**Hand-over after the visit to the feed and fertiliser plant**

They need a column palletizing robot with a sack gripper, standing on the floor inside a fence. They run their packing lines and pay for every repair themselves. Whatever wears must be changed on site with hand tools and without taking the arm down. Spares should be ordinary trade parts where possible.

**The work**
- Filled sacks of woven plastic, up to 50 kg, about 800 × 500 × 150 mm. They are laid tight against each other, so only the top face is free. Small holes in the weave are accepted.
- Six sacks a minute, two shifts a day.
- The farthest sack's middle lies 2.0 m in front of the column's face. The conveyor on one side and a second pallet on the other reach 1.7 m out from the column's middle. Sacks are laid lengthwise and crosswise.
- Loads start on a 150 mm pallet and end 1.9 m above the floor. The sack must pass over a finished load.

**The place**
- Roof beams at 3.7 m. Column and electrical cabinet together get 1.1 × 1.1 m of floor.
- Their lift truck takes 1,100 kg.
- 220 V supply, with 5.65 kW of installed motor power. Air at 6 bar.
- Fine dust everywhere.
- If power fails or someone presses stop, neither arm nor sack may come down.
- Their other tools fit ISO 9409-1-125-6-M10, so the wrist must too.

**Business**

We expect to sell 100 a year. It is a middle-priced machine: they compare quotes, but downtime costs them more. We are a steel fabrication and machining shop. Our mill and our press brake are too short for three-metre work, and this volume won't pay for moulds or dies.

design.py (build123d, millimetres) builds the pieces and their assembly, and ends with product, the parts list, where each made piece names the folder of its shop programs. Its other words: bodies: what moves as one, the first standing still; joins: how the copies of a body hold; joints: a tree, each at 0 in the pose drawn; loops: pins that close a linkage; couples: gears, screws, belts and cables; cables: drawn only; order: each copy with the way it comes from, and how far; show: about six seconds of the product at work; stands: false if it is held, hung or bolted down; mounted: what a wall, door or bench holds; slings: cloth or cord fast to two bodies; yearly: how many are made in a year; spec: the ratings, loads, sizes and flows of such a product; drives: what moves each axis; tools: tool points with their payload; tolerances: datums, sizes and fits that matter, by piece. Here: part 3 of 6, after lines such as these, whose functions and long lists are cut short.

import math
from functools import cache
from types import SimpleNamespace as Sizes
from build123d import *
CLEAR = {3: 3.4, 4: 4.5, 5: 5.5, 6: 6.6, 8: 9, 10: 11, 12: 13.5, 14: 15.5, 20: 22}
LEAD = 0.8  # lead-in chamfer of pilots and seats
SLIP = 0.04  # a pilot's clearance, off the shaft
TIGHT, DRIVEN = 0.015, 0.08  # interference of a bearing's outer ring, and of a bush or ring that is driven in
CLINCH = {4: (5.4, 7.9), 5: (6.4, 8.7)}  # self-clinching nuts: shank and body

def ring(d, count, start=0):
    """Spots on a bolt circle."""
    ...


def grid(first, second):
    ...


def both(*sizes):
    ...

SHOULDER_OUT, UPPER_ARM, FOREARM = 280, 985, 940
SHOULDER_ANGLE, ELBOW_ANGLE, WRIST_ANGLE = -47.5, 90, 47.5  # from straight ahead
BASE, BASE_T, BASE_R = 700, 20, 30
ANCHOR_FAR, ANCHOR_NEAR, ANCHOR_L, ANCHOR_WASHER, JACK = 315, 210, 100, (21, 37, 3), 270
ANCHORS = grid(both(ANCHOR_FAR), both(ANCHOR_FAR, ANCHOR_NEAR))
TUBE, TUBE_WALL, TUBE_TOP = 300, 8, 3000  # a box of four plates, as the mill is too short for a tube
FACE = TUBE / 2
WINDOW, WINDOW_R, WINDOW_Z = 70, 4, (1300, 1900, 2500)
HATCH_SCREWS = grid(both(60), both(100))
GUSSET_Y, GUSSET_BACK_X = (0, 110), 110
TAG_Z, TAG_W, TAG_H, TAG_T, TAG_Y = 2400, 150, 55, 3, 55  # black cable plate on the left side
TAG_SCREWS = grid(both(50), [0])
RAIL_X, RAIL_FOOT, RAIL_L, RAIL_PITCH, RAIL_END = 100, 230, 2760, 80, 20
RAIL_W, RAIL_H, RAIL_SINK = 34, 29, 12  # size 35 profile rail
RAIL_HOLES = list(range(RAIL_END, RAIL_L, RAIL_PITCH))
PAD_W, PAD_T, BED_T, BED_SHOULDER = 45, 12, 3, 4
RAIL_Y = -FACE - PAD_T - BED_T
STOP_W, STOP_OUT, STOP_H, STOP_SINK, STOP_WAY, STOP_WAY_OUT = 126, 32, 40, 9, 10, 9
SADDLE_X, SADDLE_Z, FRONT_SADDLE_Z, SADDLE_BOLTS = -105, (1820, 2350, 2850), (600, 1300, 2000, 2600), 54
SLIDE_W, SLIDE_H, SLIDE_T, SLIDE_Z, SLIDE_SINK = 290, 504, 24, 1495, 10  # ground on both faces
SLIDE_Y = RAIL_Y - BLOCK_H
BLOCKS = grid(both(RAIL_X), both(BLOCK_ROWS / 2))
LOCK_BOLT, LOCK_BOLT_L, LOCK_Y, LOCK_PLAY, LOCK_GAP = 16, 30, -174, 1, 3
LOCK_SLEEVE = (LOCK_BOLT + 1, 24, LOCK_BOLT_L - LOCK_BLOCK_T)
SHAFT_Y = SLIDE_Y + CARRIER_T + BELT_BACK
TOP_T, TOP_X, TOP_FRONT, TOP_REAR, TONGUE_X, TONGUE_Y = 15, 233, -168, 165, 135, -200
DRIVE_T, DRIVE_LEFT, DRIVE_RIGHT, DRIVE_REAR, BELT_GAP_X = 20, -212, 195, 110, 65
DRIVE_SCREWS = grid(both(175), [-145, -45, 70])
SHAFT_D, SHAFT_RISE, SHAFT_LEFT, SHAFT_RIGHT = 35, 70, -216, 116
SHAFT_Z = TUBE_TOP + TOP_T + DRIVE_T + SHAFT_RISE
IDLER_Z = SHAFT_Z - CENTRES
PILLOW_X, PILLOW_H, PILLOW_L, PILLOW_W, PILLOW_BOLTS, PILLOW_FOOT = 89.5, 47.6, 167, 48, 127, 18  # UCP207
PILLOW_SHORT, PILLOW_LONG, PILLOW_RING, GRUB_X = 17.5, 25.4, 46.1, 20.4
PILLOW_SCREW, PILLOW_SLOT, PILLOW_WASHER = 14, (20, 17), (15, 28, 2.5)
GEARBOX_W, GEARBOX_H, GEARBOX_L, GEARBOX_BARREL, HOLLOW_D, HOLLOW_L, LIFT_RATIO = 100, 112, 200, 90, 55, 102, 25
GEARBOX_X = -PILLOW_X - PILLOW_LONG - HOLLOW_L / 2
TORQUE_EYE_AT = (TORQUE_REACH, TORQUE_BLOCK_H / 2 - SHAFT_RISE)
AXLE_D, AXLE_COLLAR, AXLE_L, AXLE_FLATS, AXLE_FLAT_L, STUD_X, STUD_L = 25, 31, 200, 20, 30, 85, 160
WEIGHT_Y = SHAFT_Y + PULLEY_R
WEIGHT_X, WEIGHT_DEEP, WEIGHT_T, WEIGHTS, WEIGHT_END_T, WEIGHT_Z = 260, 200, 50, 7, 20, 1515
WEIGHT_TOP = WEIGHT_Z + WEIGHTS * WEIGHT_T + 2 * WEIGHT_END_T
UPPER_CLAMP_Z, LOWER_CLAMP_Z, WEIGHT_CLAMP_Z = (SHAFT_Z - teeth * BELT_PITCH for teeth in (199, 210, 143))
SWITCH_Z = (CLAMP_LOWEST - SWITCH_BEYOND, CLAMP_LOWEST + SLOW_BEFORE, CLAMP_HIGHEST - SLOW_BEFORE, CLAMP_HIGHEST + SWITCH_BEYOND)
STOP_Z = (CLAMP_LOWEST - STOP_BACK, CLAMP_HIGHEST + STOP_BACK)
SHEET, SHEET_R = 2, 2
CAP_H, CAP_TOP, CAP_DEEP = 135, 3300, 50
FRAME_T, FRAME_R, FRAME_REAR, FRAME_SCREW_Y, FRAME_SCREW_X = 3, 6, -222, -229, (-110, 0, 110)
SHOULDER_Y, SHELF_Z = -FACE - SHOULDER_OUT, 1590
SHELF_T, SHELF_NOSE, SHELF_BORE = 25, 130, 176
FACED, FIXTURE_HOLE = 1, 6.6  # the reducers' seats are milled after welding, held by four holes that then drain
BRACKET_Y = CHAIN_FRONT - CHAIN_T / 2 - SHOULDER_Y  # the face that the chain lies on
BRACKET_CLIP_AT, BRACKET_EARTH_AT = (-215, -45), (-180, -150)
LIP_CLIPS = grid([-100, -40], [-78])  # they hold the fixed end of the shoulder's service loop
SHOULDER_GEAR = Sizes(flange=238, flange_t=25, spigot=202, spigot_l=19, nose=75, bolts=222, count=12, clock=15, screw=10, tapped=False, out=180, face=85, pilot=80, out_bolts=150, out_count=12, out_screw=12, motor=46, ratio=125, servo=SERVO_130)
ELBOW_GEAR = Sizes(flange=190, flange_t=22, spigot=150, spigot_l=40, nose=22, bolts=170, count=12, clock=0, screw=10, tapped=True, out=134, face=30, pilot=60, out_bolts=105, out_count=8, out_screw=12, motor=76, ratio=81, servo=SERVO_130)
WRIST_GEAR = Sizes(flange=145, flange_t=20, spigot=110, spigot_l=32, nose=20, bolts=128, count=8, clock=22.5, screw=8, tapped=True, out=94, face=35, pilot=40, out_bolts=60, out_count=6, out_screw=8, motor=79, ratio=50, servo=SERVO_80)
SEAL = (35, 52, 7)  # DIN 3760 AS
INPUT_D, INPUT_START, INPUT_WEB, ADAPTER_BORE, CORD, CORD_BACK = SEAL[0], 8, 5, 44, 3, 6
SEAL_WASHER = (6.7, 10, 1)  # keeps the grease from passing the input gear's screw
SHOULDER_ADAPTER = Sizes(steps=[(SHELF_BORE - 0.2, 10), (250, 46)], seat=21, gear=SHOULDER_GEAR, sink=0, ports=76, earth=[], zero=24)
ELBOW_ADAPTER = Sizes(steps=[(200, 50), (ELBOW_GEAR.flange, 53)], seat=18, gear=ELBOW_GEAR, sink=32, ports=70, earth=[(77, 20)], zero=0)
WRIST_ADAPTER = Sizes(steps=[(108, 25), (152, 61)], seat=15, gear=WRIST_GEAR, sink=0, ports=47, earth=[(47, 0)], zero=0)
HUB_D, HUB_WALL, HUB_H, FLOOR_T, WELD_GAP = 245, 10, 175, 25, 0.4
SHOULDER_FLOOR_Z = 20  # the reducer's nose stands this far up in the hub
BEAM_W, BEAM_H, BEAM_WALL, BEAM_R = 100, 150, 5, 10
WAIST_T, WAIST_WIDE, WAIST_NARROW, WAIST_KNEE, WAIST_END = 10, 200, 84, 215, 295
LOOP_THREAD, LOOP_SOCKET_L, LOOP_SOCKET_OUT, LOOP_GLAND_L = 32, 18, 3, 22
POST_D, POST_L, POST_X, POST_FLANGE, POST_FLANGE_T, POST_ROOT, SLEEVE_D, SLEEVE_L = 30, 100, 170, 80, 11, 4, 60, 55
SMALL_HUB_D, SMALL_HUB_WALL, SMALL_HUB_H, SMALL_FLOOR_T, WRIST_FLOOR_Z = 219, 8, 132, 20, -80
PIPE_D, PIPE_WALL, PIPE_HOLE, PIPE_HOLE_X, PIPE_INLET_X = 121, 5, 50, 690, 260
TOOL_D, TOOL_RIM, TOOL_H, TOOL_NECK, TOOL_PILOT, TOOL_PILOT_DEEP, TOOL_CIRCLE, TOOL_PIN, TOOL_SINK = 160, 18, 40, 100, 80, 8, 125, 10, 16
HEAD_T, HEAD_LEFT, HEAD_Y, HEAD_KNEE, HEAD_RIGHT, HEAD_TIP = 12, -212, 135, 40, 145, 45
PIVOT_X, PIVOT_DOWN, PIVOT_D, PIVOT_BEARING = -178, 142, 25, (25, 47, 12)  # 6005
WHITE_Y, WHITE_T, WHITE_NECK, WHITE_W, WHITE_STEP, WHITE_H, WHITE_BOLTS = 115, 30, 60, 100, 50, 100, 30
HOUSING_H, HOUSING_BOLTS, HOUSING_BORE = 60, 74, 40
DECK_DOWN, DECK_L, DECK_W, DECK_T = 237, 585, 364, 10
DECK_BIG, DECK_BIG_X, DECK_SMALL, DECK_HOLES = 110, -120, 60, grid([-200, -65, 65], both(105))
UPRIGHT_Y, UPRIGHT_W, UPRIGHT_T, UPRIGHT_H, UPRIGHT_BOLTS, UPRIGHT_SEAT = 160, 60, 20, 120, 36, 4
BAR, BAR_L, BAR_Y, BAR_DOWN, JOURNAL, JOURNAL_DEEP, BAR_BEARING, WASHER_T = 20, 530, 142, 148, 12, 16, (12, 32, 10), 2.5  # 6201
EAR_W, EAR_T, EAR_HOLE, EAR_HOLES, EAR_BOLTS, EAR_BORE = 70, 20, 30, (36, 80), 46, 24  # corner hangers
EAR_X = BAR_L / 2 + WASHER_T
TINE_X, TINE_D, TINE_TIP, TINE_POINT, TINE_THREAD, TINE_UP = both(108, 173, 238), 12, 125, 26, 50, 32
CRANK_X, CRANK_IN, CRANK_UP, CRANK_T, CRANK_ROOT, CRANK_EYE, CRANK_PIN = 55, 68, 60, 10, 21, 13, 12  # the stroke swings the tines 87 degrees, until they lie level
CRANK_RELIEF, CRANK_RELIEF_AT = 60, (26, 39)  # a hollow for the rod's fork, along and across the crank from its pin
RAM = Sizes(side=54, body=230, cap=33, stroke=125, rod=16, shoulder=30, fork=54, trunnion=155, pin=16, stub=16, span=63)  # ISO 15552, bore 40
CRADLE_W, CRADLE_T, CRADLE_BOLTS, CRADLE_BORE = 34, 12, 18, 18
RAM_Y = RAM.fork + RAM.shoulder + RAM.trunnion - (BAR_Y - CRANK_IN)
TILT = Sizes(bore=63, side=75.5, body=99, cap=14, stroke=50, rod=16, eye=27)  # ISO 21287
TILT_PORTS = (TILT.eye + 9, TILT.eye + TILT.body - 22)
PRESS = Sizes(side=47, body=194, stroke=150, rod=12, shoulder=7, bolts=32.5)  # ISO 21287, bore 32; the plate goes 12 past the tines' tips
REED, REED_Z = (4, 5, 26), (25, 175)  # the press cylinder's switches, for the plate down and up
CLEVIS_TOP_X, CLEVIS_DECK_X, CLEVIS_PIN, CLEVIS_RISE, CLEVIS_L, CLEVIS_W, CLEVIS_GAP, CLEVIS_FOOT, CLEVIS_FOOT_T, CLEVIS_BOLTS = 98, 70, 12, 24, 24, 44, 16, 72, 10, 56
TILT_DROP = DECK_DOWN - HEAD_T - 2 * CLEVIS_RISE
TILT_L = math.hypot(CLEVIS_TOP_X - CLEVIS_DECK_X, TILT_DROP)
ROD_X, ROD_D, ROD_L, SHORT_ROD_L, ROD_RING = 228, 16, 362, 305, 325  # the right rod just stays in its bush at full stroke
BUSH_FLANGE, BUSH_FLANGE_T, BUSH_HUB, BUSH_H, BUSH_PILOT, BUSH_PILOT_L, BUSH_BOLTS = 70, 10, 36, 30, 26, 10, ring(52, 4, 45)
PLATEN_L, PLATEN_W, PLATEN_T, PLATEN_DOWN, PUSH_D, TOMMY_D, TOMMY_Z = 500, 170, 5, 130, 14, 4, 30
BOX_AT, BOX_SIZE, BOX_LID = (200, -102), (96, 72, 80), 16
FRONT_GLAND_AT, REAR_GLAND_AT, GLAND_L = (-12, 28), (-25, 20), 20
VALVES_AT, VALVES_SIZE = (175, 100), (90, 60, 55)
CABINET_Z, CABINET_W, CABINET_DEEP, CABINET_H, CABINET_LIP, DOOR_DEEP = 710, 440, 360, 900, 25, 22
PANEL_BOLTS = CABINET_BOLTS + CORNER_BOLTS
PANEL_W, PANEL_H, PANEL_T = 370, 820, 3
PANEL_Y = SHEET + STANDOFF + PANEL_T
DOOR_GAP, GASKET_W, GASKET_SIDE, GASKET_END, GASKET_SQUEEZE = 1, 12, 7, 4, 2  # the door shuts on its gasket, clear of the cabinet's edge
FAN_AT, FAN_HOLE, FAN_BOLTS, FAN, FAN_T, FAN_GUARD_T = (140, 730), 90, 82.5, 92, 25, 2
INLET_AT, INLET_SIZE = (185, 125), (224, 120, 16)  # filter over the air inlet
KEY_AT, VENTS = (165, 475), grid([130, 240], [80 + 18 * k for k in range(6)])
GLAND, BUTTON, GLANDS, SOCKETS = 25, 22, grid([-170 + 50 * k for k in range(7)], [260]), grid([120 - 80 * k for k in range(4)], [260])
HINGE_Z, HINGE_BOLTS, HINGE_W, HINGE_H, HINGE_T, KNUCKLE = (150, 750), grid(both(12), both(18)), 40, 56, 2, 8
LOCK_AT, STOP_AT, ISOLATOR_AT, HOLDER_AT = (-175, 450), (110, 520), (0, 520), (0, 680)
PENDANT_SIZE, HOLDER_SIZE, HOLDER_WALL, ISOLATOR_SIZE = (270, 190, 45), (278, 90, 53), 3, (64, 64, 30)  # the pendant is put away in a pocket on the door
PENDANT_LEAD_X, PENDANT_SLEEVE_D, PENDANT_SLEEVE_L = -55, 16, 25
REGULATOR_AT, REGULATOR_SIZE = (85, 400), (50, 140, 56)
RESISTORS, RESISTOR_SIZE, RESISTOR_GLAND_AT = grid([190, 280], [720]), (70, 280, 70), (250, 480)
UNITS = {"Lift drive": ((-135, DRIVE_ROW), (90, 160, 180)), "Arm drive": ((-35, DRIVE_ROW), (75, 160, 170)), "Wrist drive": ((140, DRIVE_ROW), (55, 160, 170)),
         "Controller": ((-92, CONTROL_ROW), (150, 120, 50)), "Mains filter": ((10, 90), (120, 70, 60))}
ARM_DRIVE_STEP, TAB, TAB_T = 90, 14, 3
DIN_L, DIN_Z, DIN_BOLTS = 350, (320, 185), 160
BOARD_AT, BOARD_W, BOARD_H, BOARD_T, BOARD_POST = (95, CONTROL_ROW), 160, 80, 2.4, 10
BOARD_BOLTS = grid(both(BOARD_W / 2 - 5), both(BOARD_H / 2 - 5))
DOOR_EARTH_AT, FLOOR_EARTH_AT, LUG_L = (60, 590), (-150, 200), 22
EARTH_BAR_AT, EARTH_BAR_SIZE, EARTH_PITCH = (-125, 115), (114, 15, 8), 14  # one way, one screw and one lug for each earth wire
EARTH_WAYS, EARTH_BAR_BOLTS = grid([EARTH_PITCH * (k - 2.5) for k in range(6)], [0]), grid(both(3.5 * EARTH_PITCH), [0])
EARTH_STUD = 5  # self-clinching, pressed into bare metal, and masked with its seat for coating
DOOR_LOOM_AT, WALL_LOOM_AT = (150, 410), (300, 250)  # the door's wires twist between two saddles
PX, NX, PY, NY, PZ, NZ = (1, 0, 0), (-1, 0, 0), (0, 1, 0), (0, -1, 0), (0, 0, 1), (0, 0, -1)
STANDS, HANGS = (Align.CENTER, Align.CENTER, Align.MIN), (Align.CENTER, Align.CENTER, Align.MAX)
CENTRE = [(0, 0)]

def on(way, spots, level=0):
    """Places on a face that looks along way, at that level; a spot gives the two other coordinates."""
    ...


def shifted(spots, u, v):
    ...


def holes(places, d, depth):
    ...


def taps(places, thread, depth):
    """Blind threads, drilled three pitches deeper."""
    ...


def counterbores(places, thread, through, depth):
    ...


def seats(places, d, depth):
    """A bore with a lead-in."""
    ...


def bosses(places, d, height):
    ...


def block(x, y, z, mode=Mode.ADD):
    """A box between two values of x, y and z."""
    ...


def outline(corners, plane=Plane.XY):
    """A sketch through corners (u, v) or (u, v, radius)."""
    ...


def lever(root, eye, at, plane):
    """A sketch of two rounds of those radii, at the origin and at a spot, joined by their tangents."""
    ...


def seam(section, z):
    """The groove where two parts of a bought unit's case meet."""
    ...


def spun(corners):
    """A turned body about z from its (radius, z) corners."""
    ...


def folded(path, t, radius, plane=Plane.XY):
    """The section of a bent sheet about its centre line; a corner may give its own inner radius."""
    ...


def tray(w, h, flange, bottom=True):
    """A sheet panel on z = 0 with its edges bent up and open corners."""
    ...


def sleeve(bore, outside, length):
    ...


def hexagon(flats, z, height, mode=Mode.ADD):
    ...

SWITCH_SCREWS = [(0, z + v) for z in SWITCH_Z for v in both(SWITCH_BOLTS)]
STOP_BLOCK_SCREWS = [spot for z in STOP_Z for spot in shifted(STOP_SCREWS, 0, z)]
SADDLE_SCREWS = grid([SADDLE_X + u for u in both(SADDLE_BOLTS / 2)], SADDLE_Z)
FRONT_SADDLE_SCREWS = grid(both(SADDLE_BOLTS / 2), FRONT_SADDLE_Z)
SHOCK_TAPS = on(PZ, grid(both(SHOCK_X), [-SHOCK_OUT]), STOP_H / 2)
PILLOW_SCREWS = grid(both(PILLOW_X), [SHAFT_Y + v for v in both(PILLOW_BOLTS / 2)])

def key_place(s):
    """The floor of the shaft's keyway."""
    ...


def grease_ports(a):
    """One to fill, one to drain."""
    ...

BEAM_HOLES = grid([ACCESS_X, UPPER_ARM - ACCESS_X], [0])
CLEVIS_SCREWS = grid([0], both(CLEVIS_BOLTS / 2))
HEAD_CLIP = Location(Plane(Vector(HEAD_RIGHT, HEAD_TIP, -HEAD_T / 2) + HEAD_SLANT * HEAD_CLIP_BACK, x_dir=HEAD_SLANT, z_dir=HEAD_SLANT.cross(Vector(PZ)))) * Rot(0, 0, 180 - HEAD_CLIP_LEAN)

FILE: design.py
def make_bearing_block():
    with BuildPart() as housing:
        Box(WHITE_W, WHITE_T, HOUSING_H)
        holes(on(PY, CENTRE, WHITE_T / 2), HOUSING_BORE, WHITE_T)
        seats(on(PY, CENTRE, WHITE_T / 2), PIVOT_BEARING[1] - TIGHT, PIVOT_BEARING[2])
        counterbores(on(NZ, grid(both(HOUSING_BOLTS / 2), [0]), -HOUSING_H / 2), 8, HOUSING_H, 8)
    return housing.part


PIVOT_L = 2 * (UPRIGHT_Y + UPRIGHT_SEAT)
PIVOT_SLEEVE = (PIVOT_D + 0.2, 31, UPRIGHT_Y - WHITE_Y - WHITE_T / 2)
PIVOT_RISE = DECK_DOWN - PIVOT_DOWN


def make_cross_shaft():
    with BuildPart() as shaft:  # ground to k6 for its bearings; drawn at its nominal size
        Cylinder(PIVOT_D / 2, PIVOT_L)
        taps(on(PZ, CENTRE, PIVOT_L / 2) + on(NZ, CENTRE, -PIVOT_L / 2), 10, 22)
    return shaft.part


def make_shaft_spacer():
    return sleeve(*PIVOT_SLEEVE)


def make_upright():
    with BuildPart() as upright:
        block(both(UPRIGHT_W / 2), (0, UPRIGHT_T), (0, UPRIGHT_H))
        counterbores(on(PY, [(0, PIVOT_RISE)], UPRIGHT_T), 10, UPRIGHT_T, 8)
        seats(on(NY, [(0, PIVOT_RISE)]), PIVOT_D + SLIP, UPRIGHT_SEAT)
        taps(on(NZ, grid(both(UPRIGHT_BOLTS / 2), [UPRIGHT_T / 2])), 8, 18)
    return upright.part


UPRIGHT_SCREWS = grid([PIVOT_X + u for u in both(UPRIGHT_BOLTS / 2)], both(UPRIGHT_Y + UPRIGHT_T / 2))
EAR_SCREWS = [(x, y + v) for x, y in grid(both(EAR_X + EAR_T / 2), both(BAR_Y)) for v in both(EAR_BOLTS / 2)]
CRADLES = [(side * (CRANK_X + u), -side * RAM_Y) for side in (-1, 1) for u in both(side * ((RAM.span + CRADLE_T) / 2 + 0.1))]
CRADLE_SCREWS = [(x, y + v) for x, y in CRADLES for v in both(CRADLE_BOLTS / 2)]
BUSH_SCREWS = [spot for x in both(ROD_X) for spot in shifted(BUSH_BOLTS, x, 0)]
PRESS_SCREWS = grid(both(PRESS.bolts / 2), both(PRESS.bolts / 2))


def tab_spots(size, at=(0, 0)):
    """The two screws of a unit with a tab at each end of its longer side."""
    w, h, _ = size
    return shifted(grid(both((w + TAB) / 2), [0]) if w > h else grid([0], both((h + TAB) / 2)), *at)


DECK_UNIT_SCREWS = tab_spots(BOX_SIZE, BOX_AT) + tab_spots(VALVES_SIZE, VALVES_AT)


def make_deck():
    with BuildPart() as deck:
        with BuildSketch():
            RectangleRounded(DECK_L, DECK_W, 5)
        extrude(amount=-DECK_T)
        holes(on(PZ, [(DECK_BIG_X, 0)]), DECK_BIG, DECK_T)
        holes(on(PZ, DECK_HOLES), DECK_SMALL, DECK_T)
        holes(on(PZ, CENTRE), PUSH_D + 4, DECK_T)
        holes(on(PZ, grid(both(ROD_X), [0])), BUSH_PILOT + 0.4, DECK_T)
        holes(on(PZ, UPRIGHT_SCREWS + EAR_SCREWS), CLEAR[8], DECK_T)
        holes(on(PZ, CRADLE_SCREWS + PRESS_SCREWS + shifted(CLEVIS_SCREWS, CLEVIS_DECK_X, 0)), CLEAR[6], DECK_T)
        holes(on(PZ, BUSH_SCREWS + DECK_UNIT_SCREWS), 5, DECK_T)
    return deck.part


EAR_DROP = BAR_DOWN - DECK_T


def make_hanger():
    with BuildPart() as hanger:  # x = 0 faces the tine bar
        with BuildSketch(Plane.YZ):
            with Locations((0, -EAR_DROP / 2)):
                Rectangle(EAR_W, EAR_DROP)
            with Locations((0, -EAR_DROP)):
                Circle(EAR_W / 2)
        extrude(amount=EAR_T)
        holes(on(NX, grid([0], [-z for z in EAR_HOLES])), EAR_HOLE, EAR_T)
        holes(on(NX, [(0, -EAR_DROP)]), EAR_BORE, EAR_T)
        seats(on(NX, [(0, -EAR_DROP)]), BAR_BEARING[1] - TIGHT, BAR_BEARING[2])
        taps(on(PZ, grid([EAR_T / 2], both(EAR_BOLTS / 2))), 8, 18)
    return hanger.part


def make_tine_bar():
    with BuildPart() as bar:
        Box(BAR_L, BAR, BAR)
        holes(on(PZ, grid(TINE_X, [0]), BAR / 2), TINE_D, BAR)
        holes(on(PX, CENTRE, BAR_L / 2) + on(NX, CENTRE, -BAR_L / 2), JOURNAL, JOURNAL_DEEP)
    return bar.part


def make_tine():
    r = TINE_D / 2
    with BuildPart() as tine:  # hardened; its M12 thread runs out on the shank without a relief; set to length between two nuts
        spun([(0, -TINE_TIP), (0.4, -TINE_TIP), (r, TINE_POINT - TINE_TIP), (r, TINE_UP - 1.2), (r - 1.2, TINE_UP), (0, TINE_UP)])
    return tine.part


def make_crank():
    eye = (CRANK_IN, CRANK_UP)
    with BuildPart() as crank:
        extrude(lever(CRANK_ROOT, CRANK_EYE, eye, Plane.YZ), CRANK_T / 2, both=True)
        Box(CRANK_T, BAR + 0.3, BAR + 0.3, mode=Mode.SUBTRACT)
        pin = Location(Plane((CRANK_T / 2, *eye), x_dir=(0, -CRANK_IN, -CRANK_UP), z_dir=PX))
        holes([pin], CRANK_PIN, CRANK_T)
        holes([pin * Pos(*CRANK_RELIEF_AT)], CRANK_RELIEF, CRANK_T)
    return crank.part


CRADLE_DROP = BAR_DOWN - CRANK_UP - DECK_T


def make_cradle():
    with BuildPart() as cradle:
        with BuildSketch(Plane.YZ):
            with Locations((0, -CRADLE_DROP / 2)):
                Rectangle(CRADLE_W, CRADLE_DROP)
            with Locations((0, -CRADLE_DROP)):
                Circle(CRADLE_W / 2)
        extrude(amount=CRADLE_T / 2, both=True)
        holes(on(PX, [(0, -CRADLE_DROP)], CRADLE_T / 2), CRADLE_BORE, CRADLE_T)
        taps(on(PZ, grid([0], both(CRADLE_BOLTS / 2))), 6, 18)
    return cradle.part


def make_cradle_bush():
    with BuildPart() as bush:
        Cylinder((CRADLE_BORE + SLIP) / 2, CRADLE_T)
        chamfer(bush.edges().filter_by(GeomType.CIRCLE), 0.5)
        Hole(RAM.pin / 2)
    return bush.part


def barrel(side, z0, z1):
    """A cylinder's square profile with its sensor grooves."""
    with BuildSketch(Plane.XY.offset(z0)) as profile:
        RectangleRounded(side, side, side / 8)
        with Locations(*grid(both(side / 2), both(side / 5)), *grid(both(side / 5), both(side / 2))):
            Rectangle(4, 4, mode=Mode.SUBTRACT)
    extrude(profile.sketch, z1 - z0)


def make_tine_cylinder():
    front, rear, half = RAM.trunnion, RAM.trunnion - RAM.body, RAM.side / 2
    with BuildPart() as body:  # about its trunnion
        barrel(RAM.side - 4, rear, front)
        for z in (rear, front - RAM.cap):
            block(both(half), both(half), (z, z + RAM.cap))
        block(both(RAM.span / 2), both(half + 3), both(11))
        bosses(on(PX, CENTRE) + on(NX, CENTRE), RAM.pin - 0.05, RAM.span / 2 + RAM.stub)
        bosses(on(PZ, CENTRE, rear - 4), 35, 4)
        bosses(on(PZ, CENTRE, front), 35, 21)
        bosses(on(PY, grid([0], [rear + RAM.cap / 2, front - RAM.cap / 2]), half), 14, 12)  # speed controls
        holes(on(PZ, CENTRE, front + 21), RAM.rod + 0.1, 60)
        holes(on(PZ, CENTRE, front - RAM.cap), 40, RAM.stroke + 30)
    return body.part


def make_tine_rod():
    piston, shoulder = RAM.trunnion - RAM.cap - RAM.stroke - 30, RAM.trunnion + RAM.shoulder
    eye = shoulder + RAM.fork
    with BuildPart() as rod:  # with its piston, lock nut and fork
        bosses(on(PZ, CENTRE, piston), 39.9, 30)
        bosses(on(PZ, CENTRE, piston), RAM.rod, shoulder - piston)
        hexagon(19, shoulder, 6)
        bosses(on(PZ, CENTRE, shoulder + 6), 20, 18)
        block(both(12), both(12), (shoulder + 24, eye + 14))
        block(both(CRANK_PIN / 2), both(12), (shoulder + 30, eye + 14), Mode.SUBTRACT)
        holes(on(PX, [(0, eye)], 12), CRANK_PIN, 24)
    return rod.part


def make_fork_pin():
    with BuildPart() as pin:
        spun([(0, -30), (5, -30), (5.97, -29), (5.97, -25.3), (4.5, -25.3), (4.5, -24.15), (5.97, -24.15), (5.97, 0), (9, 0), (9, 3), (0, 3)])
    return pin.part


def make_clip():
    with BuildPart() as clip:
        Cylinder(9.25, 1.1, align=STANDS)
        Hole(4.5)
        block((0, 10), both(3.8), (0, 1.1), Mode.SUBTRACT)
    return clip.part


def eye_lug(z, toward):
    """A swivel eye about y at that height, with a neck of that length."""
    half = CLEVIS_GAP / 2 - 0.1
    bosses(on(PY, [(0, z)], -half), 26, 2 * half)
    block(both(8), both(half), (z, z + toward))
    holes(on(PY, [(0, z)], half), CLEVIS_PIN, 2 * half)


def make_tilt_cylinder():
    front = TILT.eye + TILT.body
    with BuildPart() as body:  # about its rear eye
        barrel(TILT.side - 2, TILT.eye, front)
        with BuildSketch(Plane.XY.offset(TILT.eye), Plane.XY.offset(front - TILT.cap)):
            RectangleRounded(TILT.side, TILT.side, TILT.side / 10)
        extrude(amount=TILT.cap)  # end caps
        block(both(TILT.side / 2 - 3), both(TILT.side / 2 - 3), (TILT.eye - 9, TILT.eye))
        eye_lug(0, TILT.eye)
        bosses(on(NX, [(0, TILT_PORTS[0])], 1 - TILT.side / 2) + on(NY, [(0, TILT_PORTS[1])], 1 - TILT.side / 2), 13, 15)  # speed controls
        holes(on(PZ, CENTRE, front), TILT.rod + 0.1, 20)
        holes(on(PZ, CENTRE, front - 15), TILT.bore, TILT.stroke + 15)
    return body.part


def make_tilt_rod():
    piston = TILT.eye + TILT.body - TILT.stroke - 30
    with BuildPart() as rod:
        bosses(on(PZ, CENTRE, piston), TILT.bore - 0.1, 15)
        bosses(on(PZ, CENTRE, piston), TILT.rod, TILT_L - 20 - piston)
        hexagon(17, TILT.eye + TILT.body + 8, 6)
        eye_lug(TILT_L, -22)
    return rod.part


CLEVIS_H = CLEVIS_RISE + CLEVIS_L / 2


def make_clevis():
    x = both(CLEVIS_L / 2)
    with BuildPart() as clevis:
        block(x, both(CLEVIS_FOOT / 2), (0, CLEVIS_FOOT_T))
        block(x, both(CLEVIS_W / 2), (0, CLEVIS_H))
        block(x, both(CLEVIS_GAP / 2), (CLEVIS_FOOT_T, CLEVIS_H), Mode.SUBTRACT)
        holes(on(NY, [(0, CLEVIS_RISE)], -CLEVIS_W / 2), CLEVIS_PIN, CLEVIS_W / 2)
        holes(on(PY, [(0, CLEVIS_RISE)], CLEVIS_W / 2), 10, CLEVIS_W / 2)
        holes(on(NZ, CLEVIS_SCREWS), 6, CLEVIS_FOOT_T)
    return clevis.part


def make_shoulder_screw():
    with BuildPart() as screw:  # ISO 7379, 12 x 30
        spun([(0, -46), (5, -46), (5, -30), (5.98, -30), (5.98, 0), (9, 0), (9, 9), (0, 9)])
        hexagon(6, 4, 5, Mode.SUBTRACT)
    return screw.part


def make_press_cylinder():
    with BuildPart() as body:  # stands on its front face
        barrel(PRESS.side, 0, PRESS.body)
        bosses(on(NY, grid([0], [9, PRESS.body - 9]), -PRESS.side / 2), 13, 14)
        holes(on(NZ, CENTRE), PRESS.rod + 0.1, 20)
        holes(on(NZ, CENTRE, 18), 32, PRESS.stroke + 14)
        holes(on(NZ, PRESS_SCREWS), 6, 16)
    return body.part


def make_reed_switch():
    with BuildPart() as switch:  # on the floor of the barrel's groove
        Box(*REED, align=(Align.CENTER, Align.MIN, Align.CENTER))
    return switch.part


def make_press_rod():
    with BuildPart() as rod:
        bosses(on(PZ, CENTRE, 18 + PRESS.stroke), 31.9, 14)
        bosses(on(PZ, CENTRE, -PRESS.shoulder), PRESS.rod, PRESS.shoulder + 20 + PRESS.stroke)
        holes(on(NZ, CENTRE, -PRESS.shoulder), 8, 14)
    return rod.part


PUSH_L = PLATEN_DOWN - PRESS.shoulder
PUSH_PROFILE = [(PUSH_D / 2 - LEAD, 0), (PUSH_D / 2, LEAD), (PUSH_D / 2, PUSH_L), (3, PUSH_L), (3, PUSH_L + 2.5), (4, PUSH_L + 3.5), (4, PUSH_L + 11), (3, PUSH_L + 12)]


def make_push_rod():
    with BuildPart() as rod:  # screwed into the piston rod with thread lock
        spun([(0, 0), *PUSH_PROFILE, (0, PUSH_L + 12)])
        taps(on(NZ, CENTRE), 8, 14)
        holes(on(PX, [(0, TOMMY_Z)], PUSH_D / 2), TOMMY_D, PUSH_D)
    return rod.part


def make_guide_rod(length):
    with BuildPart() as rod:  # from ground bar
        Cylinder(ROD_D / 2, length, align=STANDS)
        taps(on(NZ, CENTRE), 8, 14)
    return rod.part


BUSH_BORE = ROD_D + 0.2


def make_guide_bush():
    with BuildPart() as bush:
        spun([(0, -BUSH_PILOT_L), (BUSH_PILOT / 2, -BUSH_PILOT_L), (BUSH_PILOT / 2, 0), (BUSH_FLANGE / 2, 0), (BUSH_FLANGE / 2, BUSH_FLANGE_T),
              (BUSH_HUB / 2, BUSH_FLANGE_T), (BUSH_HUB / 2, BUSH_H - 2), (BUSH_HUB / 2 - 2, BUSH_H), (0, BUSH_H)])
        holes(on(PZ, CENTRE, BUSH_H), BUSH_BORE, BUSH_H + BUSH_PILOT_L)
        holes(on(PZ, BUSH_BOLTS, BUSH_FLANGE_T), CLEAR[5], BUSH_FLANGE_T)
    return bush.part


PLATEN_SCREWS = grid([-ROD_X, 0, ROD_X], [0])


def make_press_plate():
    with BuildPart() as plate:
        with BuildSketch():
            RectangleRounded(PLATEN_L, PLATEN_W, 12)
            with Locations(*grid(both(ROD_X / 2), [0])):
                RectangleRounded(ROD_X - 56, PLATEN_W - 64, 20, mode=Mode.SUBTRACT)
        extrude(amount=-PLATEN_T)
        holes(on(PZ, PLATEN_SCREWS), CLEAR[8], PLATEN_T)
    return plate.part


def housed(size):
    """A unit's case on z = 0 with its two screw tabs."""
    w, h, deep = size
    with BuildSketch() as case:
        RectangleRounded(w, h, 4)
    extrude(case.sketch, deep)
    with Locations(*tab_spots(size)):
        Box(TAB, TAB, TAB_T, align=STANDS)
    holes(on(PZ, tab_spots(size), TAB_T), CLEAR[5], TAB_T)

def make_junction_box():
    w, h, deep = BOX_SIZE
    with BuildPart() as box:
        housed(BOX_SIZE)
        chamfer(box.edges().group_by(Axis.Z)[-1], 3)
        with BuildSketch(mode=Mode.PRIVATE) as section:
            RectangleRounded(w, h, 4)
        seam(section.sketch, deep - BOX_LID)
        block(both(w / 2 - 3), both(h / 2 - 3), (3, deep - 4), Mode.SUBTRACT)
        bosses(on(NY, [FRONT_GLAND_AT], -h / 2) + on(PY, [REAR_GLAND_AT], h / 2), 22, GLAND_L)
    return box.part


def make_valve_island():
    w, h, deep = VALVES_SIZE
    with BuildPart() as island:
        housed(VALVES_SIZE)
        for x in both(w / 6):
            block((x - 1, x + 1), both(h), (20, deep), Mode.SUBTRACT)
        bosses(on(PZ, grid([-w / 3, 0, w / 3], both(12)), deep), 11, 10)  # push-in fittings
        bosses(on(PY, [(w / 3, 32)], h / 2), 27, 12)  # gauge
        bosses(on(PY, [(-w / 3, 32)], h / 2), 18, 20)  # bleed valve
    return island.part


# ======== Cabinet ========
FAN_SCREWS = shifted(grid(both(FAN_BOLTS / 2), both(FAN_BOLTS / 2)), *FAN_AT)
HINGE_SCREWS = [spot for z in HINGE_Z for spot in shifted(HINGE_BOLTS, CABINET_DEEP, z)]
DOOR_LOOM_SCREWS, WALL_LOOM_SCREWS = (shifted(grid(both(SADDLE_BOLTS / 2), [0]), *at) for at in (DOOR_LOOM_AT, WALL_LOOM_AT))
RESISTOR_SCREWS = [spot for at in RESISTORS for spot in tab_spots(RESISTOR_SIZE, at)]
WALL_UNIT_SCREWS = tab_spots(REGULATOR_SIZE, REGULATOR_AT) + tab_spots(INLET_SIZE, INLET_AT) + RESISTOR_SCREWS
LID_W, LID_DEEP, LID_FLANGE = CABINET_W - 2 * SHEET, CABINET_DEEP - 2 * SHEET, 18


def make_cabinet_shell():
    x, t, rear, side = (CABINET_W - SHEET) / 2, SHEET / 2, CABINET_DEEP - SHEET / 2, CABINET_W / 2
    with BuildPart() as shell:
        extrude(folded([(CABINET_LIP - x, rear), (-x, rear), (-x, t), (x, t), (x, rear), (x - CABINET_LIP, rear)], SHEET, SHEET_R), CABINET_H)
        holes(on(NY, PANEL_BOLTS), CLEAR[8], SHEET)
        holes(on(NX, [FAN_AT], -side), FAN_HOLE, SHEET)
        holes(on(NX, FAN_SCREWS, -side), CLEAR[4], SHEET)
        holes(on(NX, [KEY_AT], -side), BUTTON + 0.4, SHEET)
        holes(on(PX, [spot for spot in HINGE_SCREWS if spot[0] < CABINET_DEEP], side), CLINCH[4][0], SHEET)
        holes(on(PX, WALL_UNIT_SCREWS, side), CLINCH[5][0], SHEET)
        holes(on(PX, WALL_LOOM_SCREWS, side), CLEAR[5], SHEET)
        holes(on(PX, [RESISTOR_GLAND_AT], side), GLAND + 0.4, SHEET)
        with BuildSketch(Plane.YZ.offset(side)):
            with Locations(*VENTS):
                SlotOverall(90, 6)  # air inlet
        extrude(amount=-SHEET, mode=Mode.SUBTRACT)
    return shell.part


def make_lid(glands, studs=()):
    with BuildPart() as lid:
        tray(LID_W, LID_DEEP, LID_FLANGE)
        holes(on(NZ, glands), GLAND + 0.4, SHEET)
        if studs:
            holes(on(NZ, studs), EARTH_STUD, SHEET)
    return lid.part


def make_cabinet_roof():
    return make_lid([(x, CABINET_DEEP / 2 - y) for x, y in GLANDS])


def make_cabinet_floor():
    return make_lid(*(shifted(spots, 0, -CABINET_DEEP / 2) for spots in (SOCKETS, [FLOOR_EARTH_AT])))


DOOR_UNIT_SCREWS = tab_spots(HOLDER_SIZE, HOLDER_AT) + tab_spots(ISOLATOR_SIZE, ISOLATOR_AT)


def make_door():
    middle = lambda spots: shifted(spots, 0, -CABINET_H / 2)
    with BuildPart() as door:  # lies on its outer face; y is up
        tray(CABINET_W, CABINET_H, DOOR_DEEP - DOOR_GAP)
        holes(on(NZ, middle([LOCK_AT, STOP_AT])), BUTTON + 0.4, SHEET)
        holes(on(NZ, middle([ISOLATOR_AT])), 40, SHEET)
        holes(on(NZ, middle(DOOR_UNIT_SCREWS)), CLINCH[5][0], SHEET)
        holes(on(NZ, middle([DOOR_EARTH_AT])), EARTH_STUD, SHEET)
        holes(on(NZ, middle(DOOR_LOOM_SCREWS)), CLEAR[5], SHEET)
        holes(on(PX, [(z - CABINET_H / 2, CABINET_DEEP + DOOR_DEEP - y) for y, z in HINGE_SCREWS if y > CABINET_DEEP], CABINET_W / 2), CLINCH[4][0], SHEET)
    return door.part


def make_door_gasket():
    w, h, deep = CABINET_W - 2 * GASKET_SIDE, CABINET_H - 2 * GASKET_END, DOOR_DEEP - SHEET + GASKET_SQUEEZE
    with BuildPart() as gasket:  # a hollow profile, drawn full
        with BuildSketch():
            Rectangle(w, h)
            Rectangle(w - 2 * GASKET_W, h - 2 * GASKET_W, mode=Mode.SUBTRACT)
        extrude(amount=deep)
        with Locations(*grid([0], both((h - GASKET_W) / 2))):  # roof and floor stand back from the side walls' lips
            Box(CABINET_W - SHEET - 2 * CABINET_LIP, GASKET_W, deep + SHEET, align=STANDS)
    return gasket.part


def make_inlet_filter():
    w, h, deep = INLET_SIZE
    with BuildPart() as grille:  # the mat lies behind its louvres
        housed(INLET_SIZE)
        block(both(w / 2 - 8), both(h / 2 - 8), (0, deep - 3), Mode.SUBTRACT)
        with Locations(*on(PZ, grid([0], both(6, 18, 30, 42)), deep)):
            Box(w - 24, 7, 3, align=HANGS, mode=Mode.SUBTRACT)
    return grille.part


UNIT_AT = {name: [at] for name, (at, _) in UNITS.items()}
UNIT_AT["Arm drive"] += shifted(UNIT_AT["Arm drive"], ARM_DRIVE_STEP, 0)
UNIT_SCREWS = [spot for name, places in UNIT_AT.items() for at in places for spot in tab_spots(UNITS[name][1], at)]
DIN_SCREWS, EARTH_BAR_SCREWS = grid(both(DIN_BOLTS), DIN_Z), shifted(EARTH_BAR_BOLTS, *EARTH_BAR_AT)
PANEL_NUTS = UNIT_SCREWS + DIN_SCREWS + EARTH_BAR_SCREWS


def make_mounting_plate():
    with BuildPart() as plate:
        with BuildSketch(Plane.XZ):
            with Locations((0, CABINET_H / 2)):
                RectangleRounded(PANEL_W, PANEL_H, 5)
        extrude(amount=PANEL_T)
        holes(on(PY, PANEL_BOLTS), CLEAR[8], PANEL_T)
        holes(on(PY, PANEL_NUTS), CLINCH[5][0], PANEL_T)
        holes(on(PY, shifted(BOARD_BOLTS, *BOARD_AT)), 3, PANEL_T)
    return plate.part


def make_unit(size, fins=0):
    w, h, deep = size
    with BuildPart() as unit:
        housed(size)
        with Locations((0, 0, deep)):  # plug-in terminals
            Box(*((0.7 * w, 12) if w > h else (12, 0.7 * h)), 10, align=STANDS)
        if fins:
            with Locations(*[(w / 2, 0, 15 + 12 * k) for k in range(fins)]):
                Box(40, h, 7, mode=Mode.SUBTRACT)
    return unit.part


def make_braking_resistor():
    w, h, deep = RESISTOR_SIZE
    with BuildPart() as resistor:
        housed(RESISTOR_SIZE)
        block(both(w / 2 - 2), both(h / 2 - 2), (TAB_T, deep - 2), Mode.SUBTRACT)
        with Locations(*[(0, y, deep / 2) for y in range(-120, 121, 15)]):  # the guard's slots
            Box(w - 20, 6, deep, align=STANDS, mode=Mode.SUBTRACT)
            Box(w, 6, deep - 24, mode=Mode.SUBTRACT)
        block(both(15), both(h / 2), (deep / 2 - 20, deep / 2 + 20))  # the element, clear of the cabinet's wall
    return resistor.part


EARTH_BAR_TAPS = on(PZ, EARTH_WAYS, EARTH_BAR_SIZE[2])


def make_earth_bar():
    thick = EARTH_BAR_SIZE[2]
    with BuildPart() as bar:
        Box(*EARTH_BAR_SIZE, align=STANDS)
        holes(EARTH_BAR_TAPS, 5, thick)
        holes(on(PZ, EARTH_BAR_BOLTS, thick), CLEAR[5], thick)
    return bar.part


def make_air_regulator():
    w, h, deep = REGULATOR_SIZE
    with BuildPart() as regulator:
        housed(REGULATOR_SIZE)
        bosses(on(PZ, [(0, h / 4)], deep), 42, 14)  # gauge
        bosses(on(PX, [(h / 4, deep / 2)], w / 2) + on(NX, [(h / 4, deep / 2)], -w / 2), 16, 16)  # ports
    return regulator.part


def make_din_rail():
    with BuildPart() as rail:  # EN 60715, 35 x 7.5
        half = [(13.5, 0), (13.5, 6.5), (17.5, 6.5), (17.5, 7.5), (12.5, 7.5), (12.5, 1)]
        extrude(outline(half + [(-y, z) for y, z in half[::-1]], Plane.YZ), DIN_L / 2, both=True)
        holes(on(PZ, grid(both(DIN_BOLTS), [0]), 1), CLEAR[5], 1)
    return rail.part


def make_din_unit(size):
    w, h, deep = size
    with BuildPart() as unit:
        half = [(17.6, 4), (h / 2, 4), (h / 2, 0.7 * deep), (22, 0.7 * deep), (22, deep)]
        catch = [(17.5, 7.5), (17.5, 6.5), (16.9, 6.5)]  # snaps over the rail's lips
        side = catch + half
        extrude(outline(side + [(-y, z) for y, z in side[::-1]], Plane.YZ), w / 2, both=True)
    return unit.part


def make_board():
    with BuildPart() as board:
        Box(BOARD_W, BOARD_H, BOARD_T, align=STANDS)
        holes(on(PZ, BOARD_BOLTS, BOARD_T), 3.2, BOARD_T)
    return board.part


FAN_TAPS = on(PZ, grid(both(FAN_BOLTS / 2), both(FAN_BOLTS / 2)))


def make_fan():
    with BuildPart() as fan:
        with BuildSketch():
            RectangleRounded(FAN, FAN, 5)
            Circle(FAN / 2 - 2, mode=Mode.SUBTRACT)
            Circle(18)
            with PolarLocations(30, 7):
                Rectangle(30, 9, rotation=12)
        extrude(amount=-FAN_T)
        holes(FAN_TAPS, 4, FAN_T)
    return fan.part


def make_fan_guard():
    with BuildPart() as guard:  # its wires are drawn square
        with BuildSketch():
            Circle(FAN_HOLE / 2 + FAN_GUARD_T)
            for r in range(FAN_HOLE // 2, 21, -8):  # rings with gaps of 6
                Circle(r, mode=Mode.SUBTRACT)
                Circle(r - 6)
            for turn in both(45):
                Rectangle(math.sqrt(2) * FAN_BOLTS, FAN_GUARD_T, rotation=turn)
            with GridLocations(FAN_BOLTS, FAN_BOLTS, 2, 2):
                Circle(4.5)
        extrude(amount=-FAN_GUARD_T)
        holes(FAN_TAPS, CLEAR[4], FAN_GUARD_T)
    return guard.part


def make_panel_part(thread, profile, behind, bore=0):
    """A gland, lock or button: its head above the panel, its thread below."""
    with BuildPart() as part:
        spun([(bore / 2, -behind), (thread / 2, -behind), (thread / 2, 0), *profile, (bore / 2, profile[-1][1])])
    return part.part


def make_gland():
    return make_panel_part(GLAND, [(16, 0), (16, 6), (13, 6), (13, 10), (15, 10), (15, 24), (11, 30)], 10, 18.5)


def make_inlet():
    return make_panel_part(GLAND, [(20, 0), (20, 5), (17, 5), (17, 36)], 14)


def make_socket():
    return make_panel_part(GLAND, [(16, 0), (16, 4), (12, 4), (12, 22)], 14)


def make_stop_button():
    return make_panel_part(BUTTON, [(15, 0), (15, 14), (11, 14), (11, 20), (20, 20), (20, 28), (12, 33)], 45)


def make_key_switch():
    with BuildPart() as switch:
        add(make_panel_part(BUTTON, [(14.5, 0), (14.5, 8), (9, 8), (9, 20)], 40))
        bosses(on(PX, [(0, 30)], -1), 24, 2)  # the key's bow
        holes(on(PX, [(0, 36)], 1), 5, 2)
    return switch.part


def make_door_lock():
    return make_panel_part(BUTTON, [(14, 0), (14, 4), (11, 7)], DOOR_DEEP + SHEET - 0.1, 10.1)


def make_door_lock_spindle():
    with BuildPart() as spindle:
        spun([(0, -DOOR_DEEP - SHEET), (5, -DOOR_DEEP - SHEET), (5, 7.1), (8, 7.1), (8, 9), (0, 9)])
        block(both(2), both(7), (9, 15))  # takes the key
    return spindle.part


def make_lock_tongue():
    with BuildPart() as tongue:
        extrude(outline([(-9, -3), (9, -3), (9, -2), (3, 0), (-3, 0), (-9, -2)], Plane.YZ.offset(-36)), 46)  # its ramps draw the door in by 2
    return tongue.part


def make_earth_lug():
    with BuildPart() as lug:
        Cylinder(4.75, 1, align=STANDS)
        block((0, 10), both(2.5), (0, 1))
        bosses(on(PX, [(0, 2.8)], 8), 6.7, LUG_L - 8)
        holes(on(PZ, CENTRE, 1), 5.3, 1)
    return lug.part


def make_hinge(side):
    """The cabinet's leaf with the pin and the outer knuckles (-1), or the door's with the middle one (1)."""
    r, half = KNUCKLE / 2, HINGE_H / 2
    with BuildPart() as leaf:
        block((side * (r + 0.2), side * HINGE_W / 2), both(half), (0, HINGE_T))
        for start, end in [both(half / 2 - 0.1)] if side > 0 else [(-half, -half / 2), (half / 2, half)]:
            block((0, side * KNUCKLE), (start, end), (0, HINGE_T))
            bosses(on(PY, [(0, r)], start), KNUCKLE, end - start)
        if side > 0:
            holes(on(PY, [(0, r)], half), r + 0.1, HINGE_H)
        else:
            bosses(on(PY, [(0, r)], -half), r, HINGE_H)
        holes(on(PZ, HINGE_BOLTS, HINGE_T), CLEAR[4], HINGE_T)
    return leaf.part


def make_isolator():
    deep = ISOLATOR_SIZE[2]
    with BuildPart() as unit:
        housed(ISOLATOR_SIZE)
        Cylinder(19, 40, align=HANGS)  # terminals, inside the door
        block(both(6), both(26), (deep, deep + 20))
    return unit.part


def make_pendant_holder():
    w, h, deep = HOLDER_SIZE
    with BuildPart() as pocket:  # y is up
        housed(HOLDER_SIZE)
        block(both(w / 2 - HOLDER_WALL), (HOLDER_WALL - h / 2, h), (HOLDER_WALL, deep - HOLDER_WALL), Mode.SUBTRACT)
        block([PENDANT_LEAD_X + u for u in both(PENDANT_SLEEVE_D)], both(h), (HOLDER_WALL, deep), Mode.SUBTRACT)  # slot for the lead
    return pocket.part


def make_pendant():
    w, h, deep = PENDANT_SIZE
    with BuildPart() as pendant:  # from the middle of its lower rear edge; y is up
        with BuildSketch():
            with Locations((0, h / 2)):
                RectangleRounded(w, h, 18)
        extrude(amount=deep)
        block((20 - w / 2, w / 2 - 55), (25, h - 25), (deep - 1.5, deep), Mode.SUBTRACT)  # screen
        with Locations((w / 2 - 28, h - 32, deep)):  # stop button
            Cylinder(11, 12, align=STANDS)
            bosses(on(PZ, CENTRE, 12), 40, 12)
        block((-w / 2 - 6, -w / 2), (h - 90, h - 25), (12, deep - 12))  # enabling switch, under the holding hand's fingers
        bosses(on(NY, [(PENDANT_LEAD_X, deep / 2)]), PENDANT_SLEEVE_D, PENDANT_SLEEVE_L)
    return pendant.part


# ======== Where every copy lies ========
HERE, OVER, ROUND = Location(), Rot(0, 180, 0), Rot(0, 0, 180)


def within(frames, places):
    """Places that are given in one frame, or in each of several."""
    return [frame * place for frame in (frames if isinstance(frames, list) else [frames]) for place in places]


def up(*levels):
    return [Pos(0, 0, z) for z in levels]


SLIDE, CARRIAGE = Pos(0, SLIDE_Y, SLIDE_Z), Pos(0, SHOULDER_Y, SHELF_Z)
SHOULDER_CASE = CARRIAGE * Pos(0, 0, SHOULDER_GEAR.motor - SHOULDER_ADAPTER.steps[0][1] - FACED) * Rot(0, 0, -90)
SHOULDER = CARRIAGE * Location((0, 0, SHOULDER_CASE.position.Z - SHELF_Z + SHOULDER_GEAR.face - SHOULDER_FLOOR_Z), (0, 0, SHOULDER_ANGLE - 90))
ELBOW = SHOULDER * Pos(UPPER_ARM, 0, 0)
ELBOW_CASE = ELBOW * Rot(0, 0, -30) * OVER
FORE = ELBOW * Location((0, 0, -ELBOW_GEAR.face), (0, 0, ELBOW_ANGLE))
WRIST = FORE * Pos(FOREARM, 0, 0)
WRIST_CASE = WRIST * Pos(0, 0, WRIST_FLOOR_Z) * OVER
TOOL = WRIST * Location((0, 0, WRIST_FLOOR_Z - WRIST_GEAR.face - TOOL_H), (0, 0, WRIST_ANGLE))
DECK = TOOL * Pos(0, 0, -DECK_DOWN)
SHAFT, GEARBOX = Pos(0, SHAFT_Y, SHAFT_Z), Pos(GEARBOX_X, SHAFT_Y, SHAFT_Z)
IDLER = on(PX, [(SHAFT_Y, IDLER_Z)])[0]
CABINET = Pos(0, FACE, CABINET_Z)
DOOR_Y, DRIVE_Z = CABINET_DEEP + DOOR_DEEP, TUBE_TOP + TOP_T
LIFT_MOTOR = GEARBOX * on(NY, CENTRE, GEARBOX_L)[0]
SHOULDER_MOTOR, ELBOW_MOTOR, WRIST_MOTOR = (case * Pos(0, 0, -g.motor) for case, g in ((SHOULDER_CASE, SHOULDER_GEAR), (ELBOW_CASE, ELBOW_GEAR), (WRIST_CASE, WRIST_GEAR)))
SHOULDER_OUTPUT = SHOULDER * Pos(0, 0, SHOULDER_FLOOR_Z - SHOULDER_GEAR.face)
ELBOW_OUTPUT = FORE * Pos(0, 0, ELBOW_GEAR.face) * OVER
WRIST_OUTPUT = TOOL * Pos(0, 0, TOOL_H + WRIST_GEAR.face) * OVER
ARM_ENDS = [SHOULDER, ELBOW * ROUND]
BEAM_Z = (HUB_H - BEAM_H) / 2
POSTS = within(ARM_ENDS, [Pos(POST_X, 0, BEAM_Z - WAIST_T)])
GROMMETS = within(SHOULDER, on(NZ, BEAM_HOLES[:1], BEAM_Z - WAIST_T) + on(PZ, BEAM_HOLES, BEAM_Z + BEAM_H + WAIST_T))
LOOP_ENDS = within(SHOULDER, on(NZ, BEAM_HOLES[1:], BEAM_Z - WAIST_T - LOOP_SOCKET_OUT)) + within(FORE, on(PY, [(PIPE_INLET_X, -SMALL_HUB_H / 2)], PIPE_D / 2 + LOOP_SOCKET_OUT))
PILLOWS = within([SHAFT, SHAFT * ROUND], [Pos(PILLOW_X, 0, 0)])
GEARBOX_SIDE = GEARBOX * Pos(-GEARBOX_W / 2, 0, 0)
TORQUE_BLOCK = SHAFT * Pos(DRIVE_LEFT, *TORQUE_EYE_AT)
SHAFT_END = GEARBOX * on(NX, CENTRE, -HOLLOW_L / 2)[0]
STUDS = grid(both(STUD_X), [SHAFT_Y])
WEIGHT = Pos(0, WEIGHT_Y, WEIGHT_Z)
WEIGHT_H = WEIGHT_TOP - WEIGHT_Z
FRAMES = [Pos(0, FRAME_SCREW_Y, z) * turn for z, turn in ((BASE_T, HERE), (SLIDE_Z - SLIDE_H / 2, OVER), (SLIDE_Z + SLIDE_H / 2, HERE), (CAP_TOP - SHEET, OVER))]
FRAME_HOLES = on(PZ, grid(FRAME_SCREW_X, [0]), FRAME_T)
PIVOTS = within(TOOL * Pos(PIVOT_X, 0, -PIVOT_DOWN), [HERE, ROUND])
BARS = within([DECK, DECK * ROUND], [Pos(0, -BAR_Y, -BAR_DOWN)])
BAR_ENDS = within(BARS, on(PX, CENTRE, BAR_L / 2) + on(NX, CENTRE, -BAR_L / 2))
RAMS = within(BARS, on(NY, [(-CRANK_X, CRANK_UP)], BAR_Y + RAM_Y))
FORKS = within(BARS, on(PX, [(CRANK_IN, CRANK_UP)], 12 - CRANK_X))
CLEVISES = [TOOL * Pos(CLEVIS_TOP_X, 0, -HEAD_T) * OVER, DECK * Pos(CLEVIS_DECK_X, 0, 0)]
TILTER = CLEVISES[0] * Location((0, 0, CLEVIS_RISE), (0, math.degrees(math.atan2(CLEVIS_TOP_X - CLEVIS_DECK_X, TILT_DROP)), 0)) * ROUND
GUIDE_RODS = within(DECK, on(PZ, grid(both(ROD_X), [0]), -PLATEN_DOWN))
DOOR_PARTS = within(CABINET, on(PY, [LOCK_AT, STOP_AT], DOOR_Y))
DOOR = CABINET * on(NY, [(0, CABINET_H / 2)], DOOR_Y)[0]
KEY_SWITCH = CABINET * on(NX, [KEY_AT], -CABINET_W / 2)[0]
CABLE_ENTRIES, SOCKET_ENTRIES = within(CABINET, on(PZ, GLANDS, CABINET_H) + on(PX, [RESISTOR_GLAND_AT], CABINET_W / 2)), within(CABINET, on(NZ, SOCKETS))
SOCKET_NAMES = ("Mains inlet", "Pendant socket", "Station socket", "Guard socket")
HOLDER = CABINET * on(PY, [HOLDER_AT], DOOR_Y)[0] * ROUND
EARTH_BAR = CABINET * on(PY, [EARTH_BAR_AT], PANEL_Y)[0]
EARTHS = within(CABINET, on(NY, [DOOR_EARTH_AT], DOOR_Y - SHEET) + on(PZ, [FLOOR_EARTH_AT], SHEET))
ARM_EARTHS = within(CARRIAGE * on(PY, [BRACKET_EARTH_AT], BRACKET_Y)[0], [Rot(0, 0, -90)])
ARM_EARTHS += [motor * on(NZ, a.earth)[0] * Rot(0, 0, 90) for motor, a in ((ELBOW_MOTOR, ELBOW_ADAPTER), (WRIST_MOTOR, WRIST_ADAPTER))]
SCREWED_EARTHS = ARM_EARTHS + within(within(EARTH_BAR, EARTH_BAR_TAPS), [Rot(0, 0, 90)])
LOOMS = within(CABINET, on(NX, [WALL_LOOM_AT], CABINET_W / 2 - SHEET) + on(NY, [DOOR_LOOM_AT], DOOR_Y - SHEET))
CLIPS = within(CARRIAGE, on(PY, [BRACKET_CLIP_AT], BRACKET_Y) + within(on(NY, LIP_CLIPS, 3 - SHELF_NOSE), [Rot(0, 0, -90)])) + [TOOL * HEAD_CLIP]
HINGES = within(CABINET, on(PX, grid([CABINET_DEEP], HINGE_Z), CABINET_W / 2))
BEHIND = [Pos(0, 0, -SHEET) * OVER]  # a panel nut's seat


def sides(spots, x):
    """Places on the left and the right face."""
    return on(NX, spots, -x) + on(PX, spots, x)


def on_panel(spots, above=0):
    return within(CABINET, on(PY, spots, PANEL_Y + above))


def servo_places(name, s, frames, behind=0):
    return {f"{name} stator": frames, f"{name} rotor": frames, f"{name} encoder": within(frames, up(-s.body - behind)),
            f"{name} gear seal": within(frames, up(s.shaft_l + INPUT_WEB)), f"{name} gear screw, thread lock": within(frames, up(s.shaft_l + INPUT_WEB + SEAL_WASHER[2])),
            f"{name} motor key": within(frames, [Location(key_place(s))]),
            f"{name} motor screw": within(frames, on(NZ, ring(s.bolts, 4, 45), -s.flange))}


def reducer_places(name, a, case, output):
    g, motor = a.gear, case * Pos(0, 0, -a.gear.motor)
    return {f"{name} reducer case": [case], f"{name} reducer output": [output], f"{name} reducer input": [motor], f"{name} adapter": [motor],
            f"{name} main bearing": within(case, up(3 - g.spigot_l, g.nose - 15)), f"{name} O-ring": within(case, up(CORD_BACK - g.spigot_l)),
            f"{name} lip seal": within(motor, up(a.steps[-1][1] - a.seat - SEAL[2] - 0.5)), f"{name} grease plug, thread sealant": within(motor, grease_ports(a))}


PLACE = {
    # Column
    "Base plate": [HERE],
    "Column front": [HERE],
    "Column back": [HERE],
    "Column left": [HERE],
    "Column right": [HERE],
    "Gusset": [Pos(-FACE, y, BASE_T) * ROUND for y in GUSSET_Y] + [Pos(FACE, y, BASE_T) for y in GUSSET_Y] + [Location((x, FACE, BASE_T), (0, 0, 90)) for x in both(GUSSET_BACK_X)],
    "Top rib": [Pos(-FACE, y, TUBE_TOP) * ROUND for y in GUSSET_Y] + [Pos(FACE, y, TUBE_TOP) for y in GUSSET_Y],
    "Rail pad": [Pos(x, -FACE, RAIL_FOOT) for x in both(RAIL_X)],
    "Rail bed": [Pos(x, -FACE - PAD_T, RAIL_FOOT) for x in both(RAIL_X)],
    "Lock block": up(SLIDE_Z),
    "Lock sleeve": on(PX, [(LOCK_Y, SLIDE_Z)], FACE),
    "Lock bolt": on(PX, [(LOCK_Y, SLIDE_Z)], FACE + LOCK_SLEEVE[2]),
    "Stop block": [Pos(0, -FACE, z) for z in STOP_Z],
    "Stop block screw": on(NY, STOP_BLOCK_SCREWS, STOP_SINK - FACE - STOP_OUT),
    "Window pane": on(NX, grid([0], WINDOW_Z), -FACE),
    "Hatch cover": on(PY, [(0, WEIGHT_CLAMP_Z)], FACE),
    "Hatch screw": on(PY, shifted(HATCH_SCREWS, 0, WEIGHT_CLAMP_Z), FACE + SHEET),
    "Top plate": up(TUBE_TOP),
    "Anchor stud": on(PZ, ANCHORS, ANCHOR_L),  # the length that is bonded into the concrete is left off
    "Anchor washer": on(PZ, ANCHORS, BASE_T),
    "Anchor nut": on(PZ, ANCHORS, BASE_T + ANCHOR_WASHER[2]),
    "Cable plate": [Pos(-FACE, TAG_Y, TAG_Z)],
    "Cable plate screw": on(NX, shifted(TAG_SCREWS, TAG_Y, TAG_Z), -FACE - TAG_T),
    "Profile rail": [Pos(x, RAIL_Y, RAIL_FOOT) for x in both(RAIL_X)],
    "Rail screw": on(NY, grid(both(RAIL_X), [RAIL_FOOT + z for z in RAIL_HOLES]), RAIL_Y + RAIL_SINK - RAIL_H),
    "Rail block": [Pos(x, RAIL_Y, SLIDE_Z + z) for x, z in BLOCKS],
    "Shock absorber, thread lock": within([Pos(0, -FACE, STOP_Z[0]), Pos(0, -FACE, STOP_Z[1]) * OVER], SHOCK_TAPS),
    "Limit switch": on(NY, grid([0], SWITCH_Z), -FACE),
    "Limit switch screw": on(NY, SWITCH_SCREWS, -FACE - 12),
    "Cable saddle": on(PY, grid([SADDLE_X], SADDLE_Z), FACE) + on(NY, grid([0], FRONT_SADDLE_Z), -FACE),
    "Cable saddle screw": on(PY, SADDLE_SCREWS, FACE + 3) + on(NY, FRONT_SADDLE_SCREWS, -FACE - 3),
    # Top drive
    "Drive plate": up(DRIVE_Z),
    "Drive plate screw": on(NZ, DRIVE_SCREWS, TUBE_TOP),
    "Riser": within(PILLOWS, up(-SHAFT_RISE)),
    "Pillow block": PILLOWS,
    "Pillow block ring": PILLOWS,
    "Pillow block washer": on(PZ, PILLOW_SCREWS, SHAFT_Z - PILLOW_H + PILLOW_FOOT),
    "Pillow block screw": on(PZ, PILLOW_SCREWS, SHAFT_Z - PILLOW_H + PILLOW_FOOT + PILLOW_WASHER[2]),
    "Grub screw": within(PILLOWS, [Pos(GRUB_X, 0, SHAFT_D / 2 + 5)]),
    "Drive shaft": [SHAFT],
